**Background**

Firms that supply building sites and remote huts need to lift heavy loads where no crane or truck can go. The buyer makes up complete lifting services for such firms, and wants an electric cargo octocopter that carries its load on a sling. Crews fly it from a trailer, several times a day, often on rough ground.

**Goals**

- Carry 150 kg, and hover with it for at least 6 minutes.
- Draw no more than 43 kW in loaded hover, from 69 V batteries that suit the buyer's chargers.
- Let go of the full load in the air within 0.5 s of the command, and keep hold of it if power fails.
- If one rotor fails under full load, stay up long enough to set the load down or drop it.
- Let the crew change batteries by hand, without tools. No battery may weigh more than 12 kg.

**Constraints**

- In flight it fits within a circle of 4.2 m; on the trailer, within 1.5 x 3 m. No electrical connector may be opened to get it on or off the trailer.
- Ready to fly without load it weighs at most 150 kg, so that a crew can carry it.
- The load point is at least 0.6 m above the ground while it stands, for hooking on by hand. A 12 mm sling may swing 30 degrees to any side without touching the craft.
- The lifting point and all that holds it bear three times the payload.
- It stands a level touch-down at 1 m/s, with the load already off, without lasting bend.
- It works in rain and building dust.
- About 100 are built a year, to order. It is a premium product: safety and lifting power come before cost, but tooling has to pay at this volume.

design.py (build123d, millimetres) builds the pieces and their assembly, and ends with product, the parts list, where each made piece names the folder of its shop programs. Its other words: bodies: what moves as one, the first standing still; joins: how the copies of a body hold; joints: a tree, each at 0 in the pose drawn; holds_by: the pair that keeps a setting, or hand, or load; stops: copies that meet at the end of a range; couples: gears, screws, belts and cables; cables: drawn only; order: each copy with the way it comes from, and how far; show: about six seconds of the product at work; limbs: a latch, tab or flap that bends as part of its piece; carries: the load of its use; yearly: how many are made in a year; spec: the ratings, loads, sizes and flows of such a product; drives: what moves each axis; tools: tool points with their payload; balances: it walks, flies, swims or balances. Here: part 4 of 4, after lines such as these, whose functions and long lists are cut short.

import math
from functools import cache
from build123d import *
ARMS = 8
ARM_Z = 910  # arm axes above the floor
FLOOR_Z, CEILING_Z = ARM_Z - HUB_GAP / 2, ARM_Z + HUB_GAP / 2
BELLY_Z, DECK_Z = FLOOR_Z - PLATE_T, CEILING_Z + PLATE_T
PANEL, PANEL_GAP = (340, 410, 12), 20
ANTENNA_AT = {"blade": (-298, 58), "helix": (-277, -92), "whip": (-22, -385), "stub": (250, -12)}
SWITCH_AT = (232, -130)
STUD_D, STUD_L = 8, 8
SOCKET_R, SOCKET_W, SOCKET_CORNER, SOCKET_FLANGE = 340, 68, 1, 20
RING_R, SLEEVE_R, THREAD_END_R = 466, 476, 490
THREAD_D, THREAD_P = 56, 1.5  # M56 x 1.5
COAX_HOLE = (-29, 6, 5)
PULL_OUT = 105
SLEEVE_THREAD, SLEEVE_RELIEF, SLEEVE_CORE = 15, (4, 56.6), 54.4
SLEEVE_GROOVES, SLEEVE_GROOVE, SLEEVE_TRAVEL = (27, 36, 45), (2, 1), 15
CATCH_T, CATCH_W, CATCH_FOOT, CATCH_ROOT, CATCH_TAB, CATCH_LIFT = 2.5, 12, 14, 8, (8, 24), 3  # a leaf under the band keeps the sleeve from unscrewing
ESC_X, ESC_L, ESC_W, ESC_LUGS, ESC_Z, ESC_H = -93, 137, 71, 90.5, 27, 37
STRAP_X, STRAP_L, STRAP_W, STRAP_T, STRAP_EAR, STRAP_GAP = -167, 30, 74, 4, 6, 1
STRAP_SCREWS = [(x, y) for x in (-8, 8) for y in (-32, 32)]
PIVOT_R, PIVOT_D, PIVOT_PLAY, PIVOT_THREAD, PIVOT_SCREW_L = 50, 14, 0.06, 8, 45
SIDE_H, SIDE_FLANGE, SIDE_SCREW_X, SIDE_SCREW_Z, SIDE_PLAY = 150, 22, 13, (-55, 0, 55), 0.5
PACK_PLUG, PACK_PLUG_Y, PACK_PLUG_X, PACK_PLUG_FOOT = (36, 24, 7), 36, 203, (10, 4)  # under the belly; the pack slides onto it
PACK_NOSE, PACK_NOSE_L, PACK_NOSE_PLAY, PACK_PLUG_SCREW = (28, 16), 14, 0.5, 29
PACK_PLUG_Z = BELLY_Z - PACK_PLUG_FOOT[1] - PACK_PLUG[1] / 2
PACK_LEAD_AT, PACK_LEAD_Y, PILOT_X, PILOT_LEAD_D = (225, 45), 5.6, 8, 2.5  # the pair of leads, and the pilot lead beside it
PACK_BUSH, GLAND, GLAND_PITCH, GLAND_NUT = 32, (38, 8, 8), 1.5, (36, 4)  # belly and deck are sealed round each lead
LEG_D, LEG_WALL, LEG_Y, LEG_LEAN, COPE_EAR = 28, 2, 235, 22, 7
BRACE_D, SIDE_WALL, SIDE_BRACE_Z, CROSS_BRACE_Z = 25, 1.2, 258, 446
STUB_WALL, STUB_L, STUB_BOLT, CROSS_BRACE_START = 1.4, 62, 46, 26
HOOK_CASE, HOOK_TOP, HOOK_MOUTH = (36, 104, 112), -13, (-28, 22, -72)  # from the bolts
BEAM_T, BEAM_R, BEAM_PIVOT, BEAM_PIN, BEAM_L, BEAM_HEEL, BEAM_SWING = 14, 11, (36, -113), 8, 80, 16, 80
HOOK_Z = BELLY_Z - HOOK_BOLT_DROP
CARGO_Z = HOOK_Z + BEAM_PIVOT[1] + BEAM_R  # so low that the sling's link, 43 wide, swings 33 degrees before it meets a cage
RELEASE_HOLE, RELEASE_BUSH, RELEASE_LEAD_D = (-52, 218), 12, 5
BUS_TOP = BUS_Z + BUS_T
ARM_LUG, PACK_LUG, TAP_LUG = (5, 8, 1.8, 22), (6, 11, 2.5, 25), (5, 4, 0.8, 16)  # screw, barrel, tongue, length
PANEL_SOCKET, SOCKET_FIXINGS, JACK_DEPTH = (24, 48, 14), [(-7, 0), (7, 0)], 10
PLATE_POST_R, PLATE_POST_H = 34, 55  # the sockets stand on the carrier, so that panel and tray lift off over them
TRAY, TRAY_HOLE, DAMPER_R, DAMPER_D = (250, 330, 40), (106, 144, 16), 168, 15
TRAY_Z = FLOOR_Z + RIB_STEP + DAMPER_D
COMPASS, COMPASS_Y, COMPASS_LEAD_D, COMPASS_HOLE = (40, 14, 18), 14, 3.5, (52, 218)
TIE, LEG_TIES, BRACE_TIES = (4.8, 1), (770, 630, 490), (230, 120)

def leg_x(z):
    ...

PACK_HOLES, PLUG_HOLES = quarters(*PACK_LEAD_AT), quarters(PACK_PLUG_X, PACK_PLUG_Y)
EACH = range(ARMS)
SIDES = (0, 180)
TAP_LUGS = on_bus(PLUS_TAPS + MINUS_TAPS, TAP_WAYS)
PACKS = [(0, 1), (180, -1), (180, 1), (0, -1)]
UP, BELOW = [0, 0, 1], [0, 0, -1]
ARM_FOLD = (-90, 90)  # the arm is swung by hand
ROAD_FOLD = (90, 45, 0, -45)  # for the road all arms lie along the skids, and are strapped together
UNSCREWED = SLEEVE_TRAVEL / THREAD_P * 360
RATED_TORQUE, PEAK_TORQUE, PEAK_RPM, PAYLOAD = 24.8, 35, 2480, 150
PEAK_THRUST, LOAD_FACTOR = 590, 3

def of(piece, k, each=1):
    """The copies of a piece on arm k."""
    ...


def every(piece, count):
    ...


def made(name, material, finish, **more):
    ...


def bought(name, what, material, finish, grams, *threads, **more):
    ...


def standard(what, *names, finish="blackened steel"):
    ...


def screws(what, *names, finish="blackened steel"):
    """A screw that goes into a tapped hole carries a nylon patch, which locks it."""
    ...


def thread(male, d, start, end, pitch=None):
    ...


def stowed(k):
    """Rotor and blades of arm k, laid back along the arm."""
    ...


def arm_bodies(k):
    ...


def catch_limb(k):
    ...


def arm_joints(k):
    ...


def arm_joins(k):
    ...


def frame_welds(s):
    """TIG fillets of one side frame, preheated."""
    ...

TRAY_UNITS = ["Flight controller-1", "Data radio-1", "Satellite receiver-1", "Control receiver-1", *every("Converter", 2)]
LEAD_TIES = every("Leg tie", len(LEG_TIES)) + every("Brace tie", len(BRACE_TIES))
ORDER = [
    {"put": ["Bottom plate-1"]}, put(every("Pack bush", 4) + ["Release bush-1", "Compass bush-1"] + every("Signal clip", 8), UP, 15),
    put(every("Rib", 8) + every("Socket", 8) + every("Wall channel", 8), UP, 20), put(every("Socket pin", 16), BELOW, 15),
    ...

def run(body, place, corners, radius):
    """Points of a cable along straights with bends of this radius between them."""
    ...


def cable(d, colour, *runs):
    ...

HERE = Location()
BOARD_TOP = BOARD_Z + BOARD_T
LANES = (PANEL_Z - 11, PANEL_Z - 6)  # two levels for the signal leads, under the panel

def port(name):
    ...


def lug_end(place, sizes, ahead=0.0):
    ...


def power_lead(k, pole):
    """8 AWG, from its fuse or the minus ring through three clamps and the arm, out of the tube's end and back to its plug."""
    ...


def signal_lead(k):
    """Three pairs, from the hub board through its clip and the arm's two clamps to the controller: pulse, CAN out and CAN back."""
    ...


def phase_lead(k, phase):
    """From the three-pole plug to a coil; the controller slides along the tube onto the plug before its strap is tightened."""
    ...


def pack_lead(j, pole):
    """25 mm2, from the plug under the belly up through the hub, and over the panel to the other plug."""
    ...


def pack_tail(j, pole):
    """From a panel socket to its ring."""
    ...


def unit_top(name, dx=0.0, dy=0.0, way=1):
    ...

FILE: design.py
def jumper(start, end, *via, d=3, colour="black", lane=LANES[1]):
    """A lead that rises from a socket, runs under the panel and comes down on another."""
    return cable(d, colour, run("frame", HERE, [start, (*start[:2], lane), *[(*p, lane) for p in via], (*end[:2], lane), end], 3.1 * d))


def converter_feed(i):
    place, plus, way = TAP_LUGS[i], i < 2, (1, -1)[i % 2]
    if plus:
        lead_off = [lug_end(place, TAP_LUG, 3), *[(*lug_end(place, TAP_LUG, ahead)[:2], BUS_TOP + 6) for ahead in (13, 38)]]
    else:
        lead_off = [lug_end(place, TAP_LUG, 11)]
    end = unit_top("converter", 17, -25 if plus else -17, way)
    return cable(2.5, "red" if plus else "black", run("frame", HERE, [lug_end(place, TAP_LUG), *lead_off, (*lead_off[-1][:2], LANES[1]), (*end[:2], LANES[1]), end], 8))


def cut_lead(j):
    """A pair from the control receiver to the pilot contacts of a pack plug."""
    (x, y), z = PLUG_HOLES[j], CEILING_Z - 7
    pilot, riser = (x - math.copysign(PILOT_X, x), y), (math.copysign(135, x), math.copysign(46, y))
    via = [[(60, -62), (70, 30)], [(-100, 30)], [], [(60, -68)]][j]
    start = unit_top("receiver", -12 + 7 * j, 20)
    path = [start, (*start[:2], LANES[0]), *[(*p, LANES[0]) for p in (*via, riser)], (*riser, z), (*pilot, z), (*pilot, PACK_PLUG_Z + PACK_PLUG[1] / 2)]
    return cable(PILOT_LEAD_D, "black", run("frame", HERE, path, 8))


def deck_lead(stud, riser, end, *via, over=()):
    """A thin lead from a stud under the deck to a socket on the tray."""
    z = DECK_Z - STUD_L
    under = [(*stud, z), (*stud, z - 9), *[(*p, z - 9) for p in via], (*riser, z - 9)]
    return cable(2.5, "black", run("frame", HERE, [*under, *[(*p, LANES[1]) for p in (riser, *over, end[:2])], end], 8))


def whip_lead():
    """It leaves the stud downward, beside the socket's waist, and passes the socket's rear flange."""
    (x, y), (side, low, _), end = ANTENNA_AT["whip"], COAX_HOLE, unit_top("receiver", 0, -15)
    stud, z = DECK_Z - STUD_L, CEILING_Z - 6
    path = [(x, y, stud), (x, y, stud - 7), (side, y + 13, ARM_Z + low), (side, 8 - SOCKET_R, ARM_Z + low), (side, 28 - SOCKET_R, z), (-45, -172, z), (-45, -172, LANES[1]), (*end[:2], LANES[1]), end]
    return cable(2.5, "black", run("frame", HERE, path, 8))


def compass_lead():
    """Four cores, from the flight controller through the belly, down the back of a leg and along the cross brace."""
    (x, y), start, z = COMPASS_HOLE, unit_top("autopilot", 12, -15), CROSS_BRACE_Z
    on_tube, on_brace = (LEG_Y + (d + COMPASS_LEAD_D) / 2 for d in (LEG_D, BRACE_D))
    inside = [start, *[(*p, LANES[1]) for p in (start[:2], (66, -76), (66, 150), (48, 172))], (48, 172, TRAY_Z - 2), (x, y, TRAY_Z), (x, y, BELLY_Z - 30)]
    outside = [(110, on_tube, 830), *[(leg_x(at), on_tube, at) for at in (810, z)], (leg_x(z) - STUB_L - 4, on_tube, z), (BRACE_TIES[0] + 6, on_brace, z), (COMPASS[0] / 2, on_brace, z)]
    return cable(COMPASS_LEAD_D, "black", run("frame", HERE, inside + outside, 3.1 * COMPASS_LEAD_D))


def release_lead():
    """Four cores: the solenoid, and the switch that reports the beam shut."""
    (x, y), z = RELEASE_HOLE, HOOK_Z + HOOK_TOP - 20
    path = [(0, HOOK_CASE[1] / 2 + 14, z), (0, y, z), (x, y, z), (x, y, TRAY_Z), (-22, 172, TRAY_Z - 2), (-22, 172, LANES[1]), (*port("release"), LANES[1]), (*port("release"), BOARD_TOP)]
    return cable(RELEASE_LEAD_D, "black", run("frame", HERE, path, 3.1 * RELEASE_LEAD_D))


# Rails
#   69 V bus: four 18S 25 Ah packs in parallel, 620 A in loaded hover (7 minutes), 1,320 A for seconds. Each pack has its 250 A fuse and its main switch inside,
#     two 25 mm2 leads and plugs of 300 A (500 A for 10 s): it gives 155 A in hover, 207 A with one pack out, 330 A at the peak.
#   12 V, twice: two converters of 5 A, each fused where its lead leaves the bus. The first also feeds the hook (4 A fuse), the second the data radio (2 A fuse).
#   5 V, three times: each converter has a fused regulator and a lead of its own to the flight controller, which runs on either and feeds the control receiver and the compass.
#     The third regulator, on both converters through diodes and a fuse, feeds the satellite receiver.
# Loads
#   Rotors 1 to 8: each has its 125 A fuse, two 8 AWG leads, its controller (120 A, 250 A for 3 s) and three phase leads: 77 A in loaded hover, 165 A at the peak.
#     A short blows that arm's fuse alone. The pulse comes straight from the flight controller and is pulled low without it. No brake, no encoder.
#     With one rotor out, four others need 1.41 times their thrust: within their rating up to 80 kg of payload; at 150 kg it is 32.5 N m and 129 A, and the load is set down or dropped at once.
#   CAN: one line each to the satellite receiver and to the compass; a third runs out and back through each arm in turn, ends in 120 ohm, and only reads the controllers out.
#   Cargo hook: a MOSFET on the hub board pulses its solenoid, 3 A for 0.3 s; its switch reports the beam shut. Antennas: coaxial leads to their receivers.
#   Arming switch: an input of the flight controller, read on the ground only. It permits arming; the pilot arms by radio, from outside the rotors.
#   Stop: the transmitter's stop button makes the control receiver pulse the four cut leads, which opens the packs' main switches; a broken lead opens nothing.
#     The panel plugs isolate the bus for work on it.
CABLES = [
    *[lead for k in EACH for lead in (power_lead(k, 1), power_lead(k, -1), signal_lead(k), *[phase_lead(k, phase) for phase in (-1, 0, 1)])],
    *[lead for j in range(4) for lead in (pack_lead(j, 1), pack_lead(j, -1), pack_tail(j, 1), pack_tail(j, -1), converter_feed(j), cut_lead(j))],
    *[jumper(unit_top("converter", -17, 10, way), (*port(f"supply {n}"), BOARD_TOP), colour="red") for n, way in ((1, -1), (2, 1))],
    *[jumper((*port(f"autopilot {n}"), BOARD_TOP), unit_top("autopilot", way * 25, 18), (way * 54, 66), (way * 54, -66), d=3.5) for n, way in ((1, -1), (2, 1))],
    jumper((*port("radio"), BOARD_TOP), unit_top("radio", -15, 32)), jumper((*port("satellite"), BOARD_TOP), unit_top("satellite", 12, 22)),
    jumper(unit_top("radio", -15, -32), unit_top("autopilot", 30, -10)), jumper(unit_top("receiver", 8, 10), unit_top("autopilot", -28, 0)),
    deck_lead(ANTENNA_AT["blade"], (-135, -8), unit_top("radio", 10, -34), (-255, 5), over=[(-60, -73), (60, -73)]),
    deck_lead(ANTENNA_AT["helix"], (-135, -36), unit_top("satellite", -15, -20), (-215, -68)),
    deck_lead(ANTENNA_AT["stub"], (135, 10), unit_top("satellite", 15, 0), over=[(60, 73), (-70, 73)]),
    deck_lead(SWITCH_AT, (135, -85), (*port("switch"), BOARD_TOP)), whip_lead(), release_lead(), compass_lead()]

BLACK, MATT = "black anodised", "black paint"
AL2, AL6, AL7, STEEL, CROMO, NYLON = "aluminium 5052-H32", "aluminium 6061-T6", "aluminium 7075-T6", "structural steel S355", "alloy steel 42CrMo4", "PA6-GF30"
STUD = thread(True, STUD_D, (0, 0, 0), (0, 0, -STUD_L))
BLADE = "folding propeller blade 57 x 20 inch, carbon laminate on a foam core, solid root, in pairs matched for moment"
MOTOR_KIT = "frameless brushless outrunner motor 138 x 40, 36 slots, 42 magnets, 45 rpm/V, 69 V 6200 W, with winding sensor"
HOOK = "electric cargo hook, 450 kg, self-locking latch with solenoid 12 V 3 A, opens under load in 0.3 s, with release knob and beam switch"
SPIN = 360 * 3

product = {
    "name": "Heavy-lift cargo octocopter, 150 kg",
    "yearly": 100,
    "pieces": {
        **made("Bottom plate", AL7, BLACK), **made("Top plate", AL7, "dark grey anodised"), **made("Rib", AL6, "aluminium"), **made("Wall channel", "aluminium 6063-T6", "aluminium"),
        **made("Side wall", AL2, BLACK), **made("Panel", AL2, "dark grey anodised"), **made("Panel skirt", "ABS", "black plastic"), **made("Panel gasket", "foam", "black rubber"),
        **made("Socket", AL7, BLACK, threads=[thread(True, THREAD_D, (THREAD_END_R - SOCKET_R, 0, 0), (SLEEVE_R - SOCKET_R, 0, 0), THREAD_P)]),
        **made("Sleeve", AL7, BLACK, threads=[thread(False, THREAD_D, (0, 0, 0), (SLEEVE_THREAD, 0, 0), THREAD_P)]),
        **made("Link", AL7, BLACK), **made("Insert", AL7, BLACK), **made("Lock ring", "silicone", "#d8452c rubber"), **made("Root band", AL6, BLACK), **made("Catch", NYLON, "black plastic"),
        **made("Brake ring", "rubber EPDM", "black rubber"),
        **made("Motor mount", AL6, BLACK), **made("Pod cover", "ASA", "#202022 plastic"), **made("Controller saddle", AL6, BLACK), **made("Controller strap", AL6, BLACK),
        **made("Motor base", AL6, BLACK), **made("Bearing spacer", AL6, "aluminium"), **made("Inner spacer", AL6, "aluminium"), **made("Motor shaft", CROMO, "zinc steel"),
        **made("Bell", AL6, BLACK), **made("Propeller hub", AL7, BLACK), **made("Tie plate", AL7, BLACK), **made("Blade bush", "phosphor bronze", "bronze"),
        **made("Pivot sleeve", CROMO, "zinc steel"),
        **made("Cage", AL2, BLACK), **made("Cage side", AL2, BLACK), **made("Cage post", AL6, BLACK), **made("Pack pad", "foam", "black rubber"), **made("Pack rail", "aluminium 6063-T6", BLACK),
        **made("Skid", CROMO, MATT), **made("Leg", CROMO, MATT), **made("Side brace", STEEL, MATT), **made("Brace stub", STEEL, MATT), **made("Leg pad", CROMO, MATT),
        **made("Cross brace", AL6, MATT), **made("Brace plug", AL6, "aluminium"), **made("Foot", "rubber EPDM", "black rubber"), **made("Clevis", AL7, BLACK),
        **made("Bus carrier", "phenolic laminate", "brown plastic"), **made("Plus ring", "copper", "tin"), **made("Minus ring", "copper", "tin"), **made("Fuse pad", "copper", "tin"),
        **made("Bus barrier", "PC V0", "black plastic"), **made("Tray guard", "PC V0", "black plastic"), **made("Socket plate", AL2, "dark grey anodised"), **made("Plate gasket", "foam", "black rubber"),
        **made("Tray", AL2, "aluminium"), **made("Hub board", "FR4", "green plastic"),

        **screws("ISO7380 M3x6", "Wall screw", finish="stainless steel"), **screws("ISO7380 M3x6", "Board screw"), **screws("ISO7380 M3x12", "Bus screw", finish="zinc steel"),
        **screws("ISO7380 M3x8", "Catch screw"), **screws("ISO7380 M4x6", "Tray screw"), **screws("ISO10642 M4x12", "Bell screw"),
        **screws("ISO7380 M4x8", "Upper channel screw", "Lower channel screw", "Panel screw", "Cover screw", "Side screw", "Plate screw"),
        **screws("ISO7380 M4x10", "Post screw", "Plug screw", "Panel socket screw"), **screws("ISO7380 M4x16", "Carrier screw"), **screws("ISO7380 M4x20", "Lead clamp screw"),
        **screws("ISO7380 M4x12", "Tab screw"), **screws("ISO7380 M6x10", "Feed screw", finish="zinc steel"),
        **screws("ISO7380 M5x6", "Tap screw", finish="zinc steel"), **screws("ISO7380 M5x8", "Terminal screw", finish="zinc steel"), **screws("ISO7380 M5x10", "Fuse screw", finish="zinc steel"),
        **screws("ISO7380 M5x8", "Cage screw"), **screws("ISO7380 M5x12", "Upper rib screw", "Lower rib screw"), **screws("ISO7380 M6x16", "Upper socket screw", "Lower socket screw"),
        **screws("ISO4762 M4x40", "Strap screw"), **screws("ISO4762 M5x20", "Clevis screw", "Pad rib screw"), **screws("ISO4762 M5x30", "Band screw", "Clamp screw"),
        **screws("ISO4762 M6x16", "Motor screw"), **screws("ISO4762 M6x20", "Hub screw", "Pad socket screw"), **screws(f"ISO4762 M{PIVOT_THREAD}x{PIVOT_SCREW_L}", "Pivot screw"),
        **standard("ISO7089 M5", "Pad rib washer"), **standard("ISO7089 M6", "Pad socket washer"), **standard(f"ISO7089 M{PIVOT_THREAD}", "Pivot washer"),
        **standard("ISO7380 M5x35", "Brace bolt"), **standard("ISO10511 M5", "Brace nut"), **standard("ISO7380 M4x12", "Rail screw"), **standard("ISO10511 M4", "Post nut", "Rail nut"),
        **standard("ISO4762 M8x55", "Hook bolt"), **standard("ISO10511 M8", "Hook nut"),
        **standard("ISO4035 M8", "Deck nut"),  # set with threadlocker, as are the studs of dampers and posts
        **bought("Door screw", "knurled thumb screw M4 x 8, low, head 16 x 3.5", "steel", "blackened steel", 6, thread(True, 4, (0, 0, 0), (0, 0, -8))),
        **bought("Jack screw", "captive knurled thumb screw M4 x 20, low, head 16 x 3.5", "steel", "blackened steel", 7, thread(True, 4, (0, 0, 0), (0, 0, -20))),
        **bought("Socket pin", "grooved pin ISO 8740 6 x 10", "steel", "zinc steel", 2.2),
        **bought("Key pin", "half-length taper grooved pin ISO 8745 8 x 14", "steel", "blackened steel", 5.5),
        **bought("Fold pin", "half-length taper grooved pin ISO 8745 10 x 14", "steel", "blackened steel", 8.6),
        **bought("Tube dowel", "grooved pin ISO 8740 4 x 8", "stainless steel", "stainless steel", 0.8),
        **bought("Mount dowel", "slotted spring pin ISO 8752 4 x 14, heavy duty, 11.24 kN", "spring steel", "blackened spring steel", 0.8),
        **standard("CLINCH M5", "Cage nut", finish="zinc steel"), **standard("CLINCH M4", "Side nut", finish="zinc steel"), **standard("STANDOFF M3x8", "Board post", finish="zinc steel"),
        **standard("BEARING 6004", "Bearing outer ring", "Bearing inner ring", finish="steel"),
        **bought("Circlip", "bore circlip DIN 472 42 x 1.75, groove 44.5 x 1.85", "spring steel", "blackened spring steel", 5.4, flexible=True),
        **bought("Shaft clip", "shaft circlip DIN 471 20 x 1.2, groove 19 x 1.3", "spring steel", "blackened spring steel", 1.3, flexible=True),
        **bought("Disc spring", "disc spring DIN 2093 C, 28 x 14.2 x 0.8, 801 N", "spring steel 51CrV4", "blackened spring steel", 2.9, flexible=True),
        **bought("Blade washer", "ptfe washer M14, 15 x 35 x 2", "ptfe", "white plastic", 3.4),
        **bought("Upper blade", f"{BLADE}, anticlockwise", "carbon fibre epoxy", "#262628 plastic", 250),
        **bought("Lower blade", f"{BLADE}, clockwise", "carbon fibre epoxy", "#262628 plastic", 250),
        **bought("Panel post", "male-female hexagon standoff M4 x 20 + 8, 7 across flats, brass", "brass", "nickel", 7, thread(True, 4, (0, 0, -1.05), (0, 0, -8)), thread(False, 4, (0, 0, PANEL_GAP), (0, 0, PANEL_GAP - 8))),
        **bought("Plate post", "male-female hexagon standoff M4 x 55 + 8, 7 across flats, brass", "brass", "nickel", 19, thread(True, 4, (0, 0, -1.05), (0, 0, -8)),
                 thread(False, 4, (0, 0, PLATE_POST_H), (0, 0, PLATE_POST_H - 8))),
        **bought("Panel spacer", "aluminium round spacer M4 x 2, plain, outside 8", "aluminium", BLACK, 0.2),
        **bought("Lead clamp", "two-piece nylon clamp for two cables of 6.5, one screw M4", "nylon", "black plastic", 6),
        **bought("Damper", "rubber buffer mount 15 x 15 M4, stud 10 mm and tapped hole", "rubber on steel", "black rubber", 7.6, thread(True, 4, (0, 0, 0), (0, 0, -10)), thread(False, 4, (0, 0, DAMPER_D), (0, 0, DAMPER_D - 5))),
        **bought("Link lead clamp", "split expanding duct plug for a 34 mm bore, three cables, with flange and screw", "rubber EPDM", "black rubber", 20),
        **bought("Tube lead clamp", "split expanding duct plug for a 42 mm bore, three cables, with flange and screw", "rubber EPDM", "black rubber", 30),
        **bought("Signal clip", "adhesive stand-off clip for a cable of 4", "nylon", "black plastic", 1.3),
        **bought("Leg tie", "cable tie 4.8 wide, UV-proof", "nylon", "black plastic", 0.6), **bought("Brace tie", "cable tie 4.8 wide, UV-proof", "nylon", "black plastic", 0.5),
        **bought("Pack bush", "sealing rubber grommet for a 32 mm hole, three cables, 3 mm panel", "rubber EPDM", "black rubber", 6),
        **bought("Deck gland", "flat cable entry gland M32 x 1.5 with a seal for two cables of 9, IP67", "nylon", "black plastic", 14, thread(True, PACK_BUSH, (0, 0, 0), (0, 0, -GLAND[2]), GLAND_PITCH)),
        **bought("Gland nut", "gland lock nut M32 x 1.5", "nylon", "black plastic", 2, thread(False, PACK_BUSH, (0, 0, 0), (0, 0, GLAND_NUT[1]), GLAND_PITCH)),
        **bought("Compass bush", "split rubber grommet for a 12 mm hole, bore 3.5, 3 mm panel", "rubber EPDM", "black rubber", 0.9),
        **bought("Release bush", "split rubber grommet for a 12 mm hole, bore 5, 3 mm panel", "rubber EPDM", "black rubber", 0.9),
        **bought("Arm tube", "roll-wrapped carbon fibre tube 50 x 42, 130 GPa along it, cut to 668 and notched", "carbon fibre epoxy", "#1c1c1e plastic", 600),
        **bought("Stator", MOTOR_KIT, "copper on silicon steel", "copper", 1690),
        **bought("Magnet ring", MOTOR_KIT, "steel ring with neodymium magnets", "black paint", 600),
        **bought("Controller", "sensorless FOC speed controller 25 to 80 V, 120 A, 250 A peak, CAN and PWM, potted IPX6", "aluminium", BLACK, 560,
                 *[thread(False, 4, (STRAP_X - ESC_X + x, y, 0), (STRAP_X - ESC_X + x, y, 9)) for x, y in STRAP_SCREWS]),
        **bought("Power plug", "latching shrouded bullet plug 8 mm, 150 A, keyed for its pole", "nylon and brass", "black plastic", 6),
        **bought("Phase plug", "latching keyed three-pole bullet plug 6 mm, 150 A", "nylon and brass", "black plastic", 12),
        **bought("Signal plug", "latching keyed sealed six-pole signal plug", "nylon and brass", "black plastic", 2),
        **bought("Pack", "slide-in lithium battery pack 18S 69 V 25 Ah with handle, protection board, thermistor, 250 A fuse and solid-state main switch", "lithium pouch cells", "light grey plastic", 10500),
        **bought("Pack plug", "keyed blind-mate power plug 300 A, two floating poles and two pilot contacts", "nylon and brass", "black plastic", 120,
                 *[thread(False, 4, (x, 0, BELLY_Z - PACK_PLUG_Z), (x, 0, BELLY_Z - PACK_PLUG_Z - 9)) for x in (-PACK_PLUG_SCREW, PACK_PLUG_SCREW)]),
        **bought("Pack cap", "push-in dust cap for a power socket", "rubber EPDM", "black rubber", 5),
        **bought("Panel plug", "keyed two-pole anti-spark power plug 300 A, push-on, poles 28 apart, side-entry hood, IP67", "nylon and brass", "black plastic", 90),
        **bought("Panel socket", "keyed two-pole power panel socket 300 A, poles 28 apart, with seal, IP67", "nylon and brass", "black plastic", 70,
                 *[thread(False, 4, (x, y, 0), (x, y, JACK_DEPTH)) for x, y in SOCKET_FIXINGS], thread(False, 4, (0, 0, PANEL_SOCKET[2]), (0, 0, PANEL_SOCKET[2] - JACK_DEPTH))),
        **bought("Fuse", "bolt-down fuse 125 A 100 V DC, M5, 30 mm between holes", "copper and ceramic", "white plastic", 8),
        **bought("Arm lug", "tubular cable lug M5, 10 mm2, sleeved", "copper", "tin", 5), **bought("Pack lug", "tubular cable lug M6, 25 mm2, sleeved", "copper", "tin", 12),
        **bought("Tap lug", "crimp ring terminal M5, 1 mm2, sleeved", "copper", "tin", 1),
        **bought("Fused lug", "ring terminal M5, 1 mm2, with a sleeved in-line fuse 3 A 125 V DC", "copper", "tin", 2),  # the fuse in its lead isn't drawn
        **bought("Cargo hook", HOOK, "aluminium and steel", BLACK, 1250), **bought("Load beam", HOOK, "hardened steel", "zinc steel", 160),
        **bought("Flight controller", "flight controller 5 V with two supply inputs, three CAN ports, three IMUs and barometer", "aluminium", BLACK, 90),
        **bought("Compass", "three-axis compass 5 V, CAN, potted, with a saddle for a 25 mm tube", "ABS", "black plastic", 12),
        **bought("Data radio", "data and video radio 12 V 10 W with fan", "aluminium", BLACK, 120),
        **bought("Satellite receiver", "dual-antenna RTK GNSS receiver 5 V, CAN", "aluminium", BLACK, 60),
        **bought("Control receiver", "radio control receiver 5 V, 2.4 GHz, with four stop outputs", "ABS", "black plastic", 20),
        **bought("Converter", "DC-DC converter 36 to 90 V in, 12 V 5 A out, fused, potted", "aluminium", "aluminium", 95),
        **bought("Radio antenna", "swivel dipole antenna 1.4 GHz, M8 bulkhead", "ABS", "black plastic", 25, STUD),
        **bought("Satellite antenna", "helical GNSS antenna, M8 bulkhead", "ABS", "black plastic", 35, STUD),
        **bought("Control antenna", "whip antenna 2.4 GHz, M8 bulkhead", "ABS", "grey plastic", 15, STUD),
        **bought("Heading antenna", "short helical GNSS antenna, M8 bulkhead", "ABS", "black plastic", 25, STUD),
        **bought("Arming switch", "latching arming switch with status lamp, 5 V, IP67", "ABS", "black plastic", 25, STUD)},
    "bodies": {"frame": [], **{name: copies for k in EACH for name, copies in arm_bodies(k).items()}, "release": ["Load beam-1"]},
    "joins": [
        *[join for k in EACH for join in arm_joins(k)], *frame_welds(0), *frame_welds(1),
        *[[foot, f"Skid-{s + 1}", "press"] for s in (0, 1) for foot in of("Foot", s, 2)], *[[c, f"Cage-{s + 1}", "press"] for s in (0, 1) for c in of("Cage nut", s, 6)],
        *[[c, f"Cage side-{i + 1}", "press"] for i in range(4) for c in of("Side nut", i, 2 * len(SIDE_SCREW_Z))], *[[f"Pack pad-{i + 1}", f"Cage side-{i + 1}", "glue"] for i in range(4)],
        *[[f"Pack-{i + 1}", f"Cage-{SIDES.index(side) + 1}", "rests"] for i, (side, _) in enumerate(PACKS)],
        *[[c, "Bottom plate-1", "snap"] for c in (*every("Pack bush", 4), "Release bush-1", "Compass bush-1")], *[[c, "Bottom plate-1", "glue"] for c in every("Signal clip", 8)],
        ["Compass-1", "Cross brace-1", "glue"], *[[c, "Leg-1" if c.startswith("Leg") else "Cross brace-1", "tie"] for c in LEAD_TIES],
        *[[c, f"Cross brace-{i + 1}", "glue"] for i in (0, 1) for c in of("Brace plug", i, 2)], *[[c, "Tray-1", "press"] for c in every("Board post", 4)],
        *[[f"Pack cap-{i}", f"Pack-{i}", "press"] for i in range(1, 5)],
        ["Panel skirt-1", "Top plate-1", "glue"], ["Panel gasket-1", "Panel-1", "glue"], ["Plate gasket-1", "Socket plate-1", "glue"], ["Tray guard-1", "Tray-1", "glue"],
        *[[c, "Tray-1", "glue"] for c in TRAY_UNITS]],  # the boxes sit on foam tape, which isn't drawn
    "joints": [*[joint for k in EACH for joint in arm_joints(k)],
               # The hook's own latch holds the beam; tripped, it lets the load pull the beam open
               {"name": "release", "type": "hinge", "on": "frame", "moves": "release", "at": [0, BEAM_PIVOT[0], HOOK_Z + BEAM_PIVOT[1]], "axis": [1, 0, 0], "range": [0, BEAM_SWING],
                "holds_by": ["Cargo hook-1", "Load beam-1"]}],
    "limbs": [catch_limb(k) for k in EACH],
    "stops": [{"joint": "release", "at": end, "between": ["Load beam-1", "Cargo hook-1"]} for end in (0, BEAM_SWING)] + [stop for n in range(1, ARMS + 1) for stop in (
        {"joint": f"pull {n}", "at": 0, "between": [f"Insert-{n}", f"Socket-{n}"]}, {"joint": f"pull {n}", "at": PULL_OUT, "between": [f"Link-{n}", f"Key pin-{2 * n}"]},
        *[{"joint": f"fold {n}", "at": end, "between": [f"Insert-{n}", f"Link-{n}"]} for end in ARM_FOLD],
        {"joint": f"sleeve {n}.slide", "at": SLEEVE_TRAVEL, "between": [f"Sleeve-{n}", f"Root band-{n}"]})],
    "couples": [{"follows": f"sleeve {n}.slide", "drive": f"sleeve {n}.turn", "ratio": THREAD_P / 360, "between": [f"Sleeve-{n}", f"Socket-{n}"]} for n in range(1, ARMS + 1)],
    "drives": [{"joint": f"rotor {n}", "by": [f"Stator-{n}", f"Magnet ring-{n}"], "rated": RATED_TORQUE, "peak": PEAK_TORQUE, "speed": PEAK_RPM * 6, "brake": False} for n in range(1, ARMS + 1)],
    "tools": [{"on": "Load beam-1", "at": [0, 0, CARGO_Z], "payload_kg": PAYLOAD}],
    "carries": [{"on": ["Load beam-1"], "newtons": round(PAYLOAD * 9.81)}],
    "balances": True,
    "cables": CABLES,
    "order": ORDER,
    "show": [
        {"move": {f"rotor {k + 1}": SPIN for k in EACH}, "seconds": 1.5, "steady": True},
        {"move": {**{f"rotor {k + 1}": SPIN + 360 for k in EACH}, "release": BEAM_SWING}, "seconds": 0.5, "steady": True},
        {"move": {**{f"rotor {k + 1}": 2 * SPIN for k in EACH}, "release": 0}, "seconds": 1, "steady": True},
        {"move": {**{f"rotor {k + 1}": 2 * SPIN + stowed(k)[f"rotor {k + 1}"] for k in EACH}, **{f"catch {k + 1}": CATCH_LIFT for k in EACH}}, "seconds": 0.5},
        {"move": {f"sleeve {k + 1}.turn": UNSCREWED for k in EACH}, "seconds": 0.6},
        {"move": {**{name: at for k in EACH for name, at in stowed(k).items() if name.startswith("blade")}, **{f"pull {k + 1}": PULL_OUT for k in EACH}}, "seconds": 1},
        {"move": {f"fold {k + 1}": ROAD_FOLD[k % 4] for k in EACH}, "seconds": 1.5}],
    "spec": {"grams": 120000, "volts": 69, "watts": 43000,
             "loads": [{"on": "Clevis-1", "newtons": round(LOAD_FACTOR * PAYLOAD * 9.81), "way": BELOW}, {"on": "Motor mount-1", "newtons": PEAK_THRUST, "way": UP}]},
}
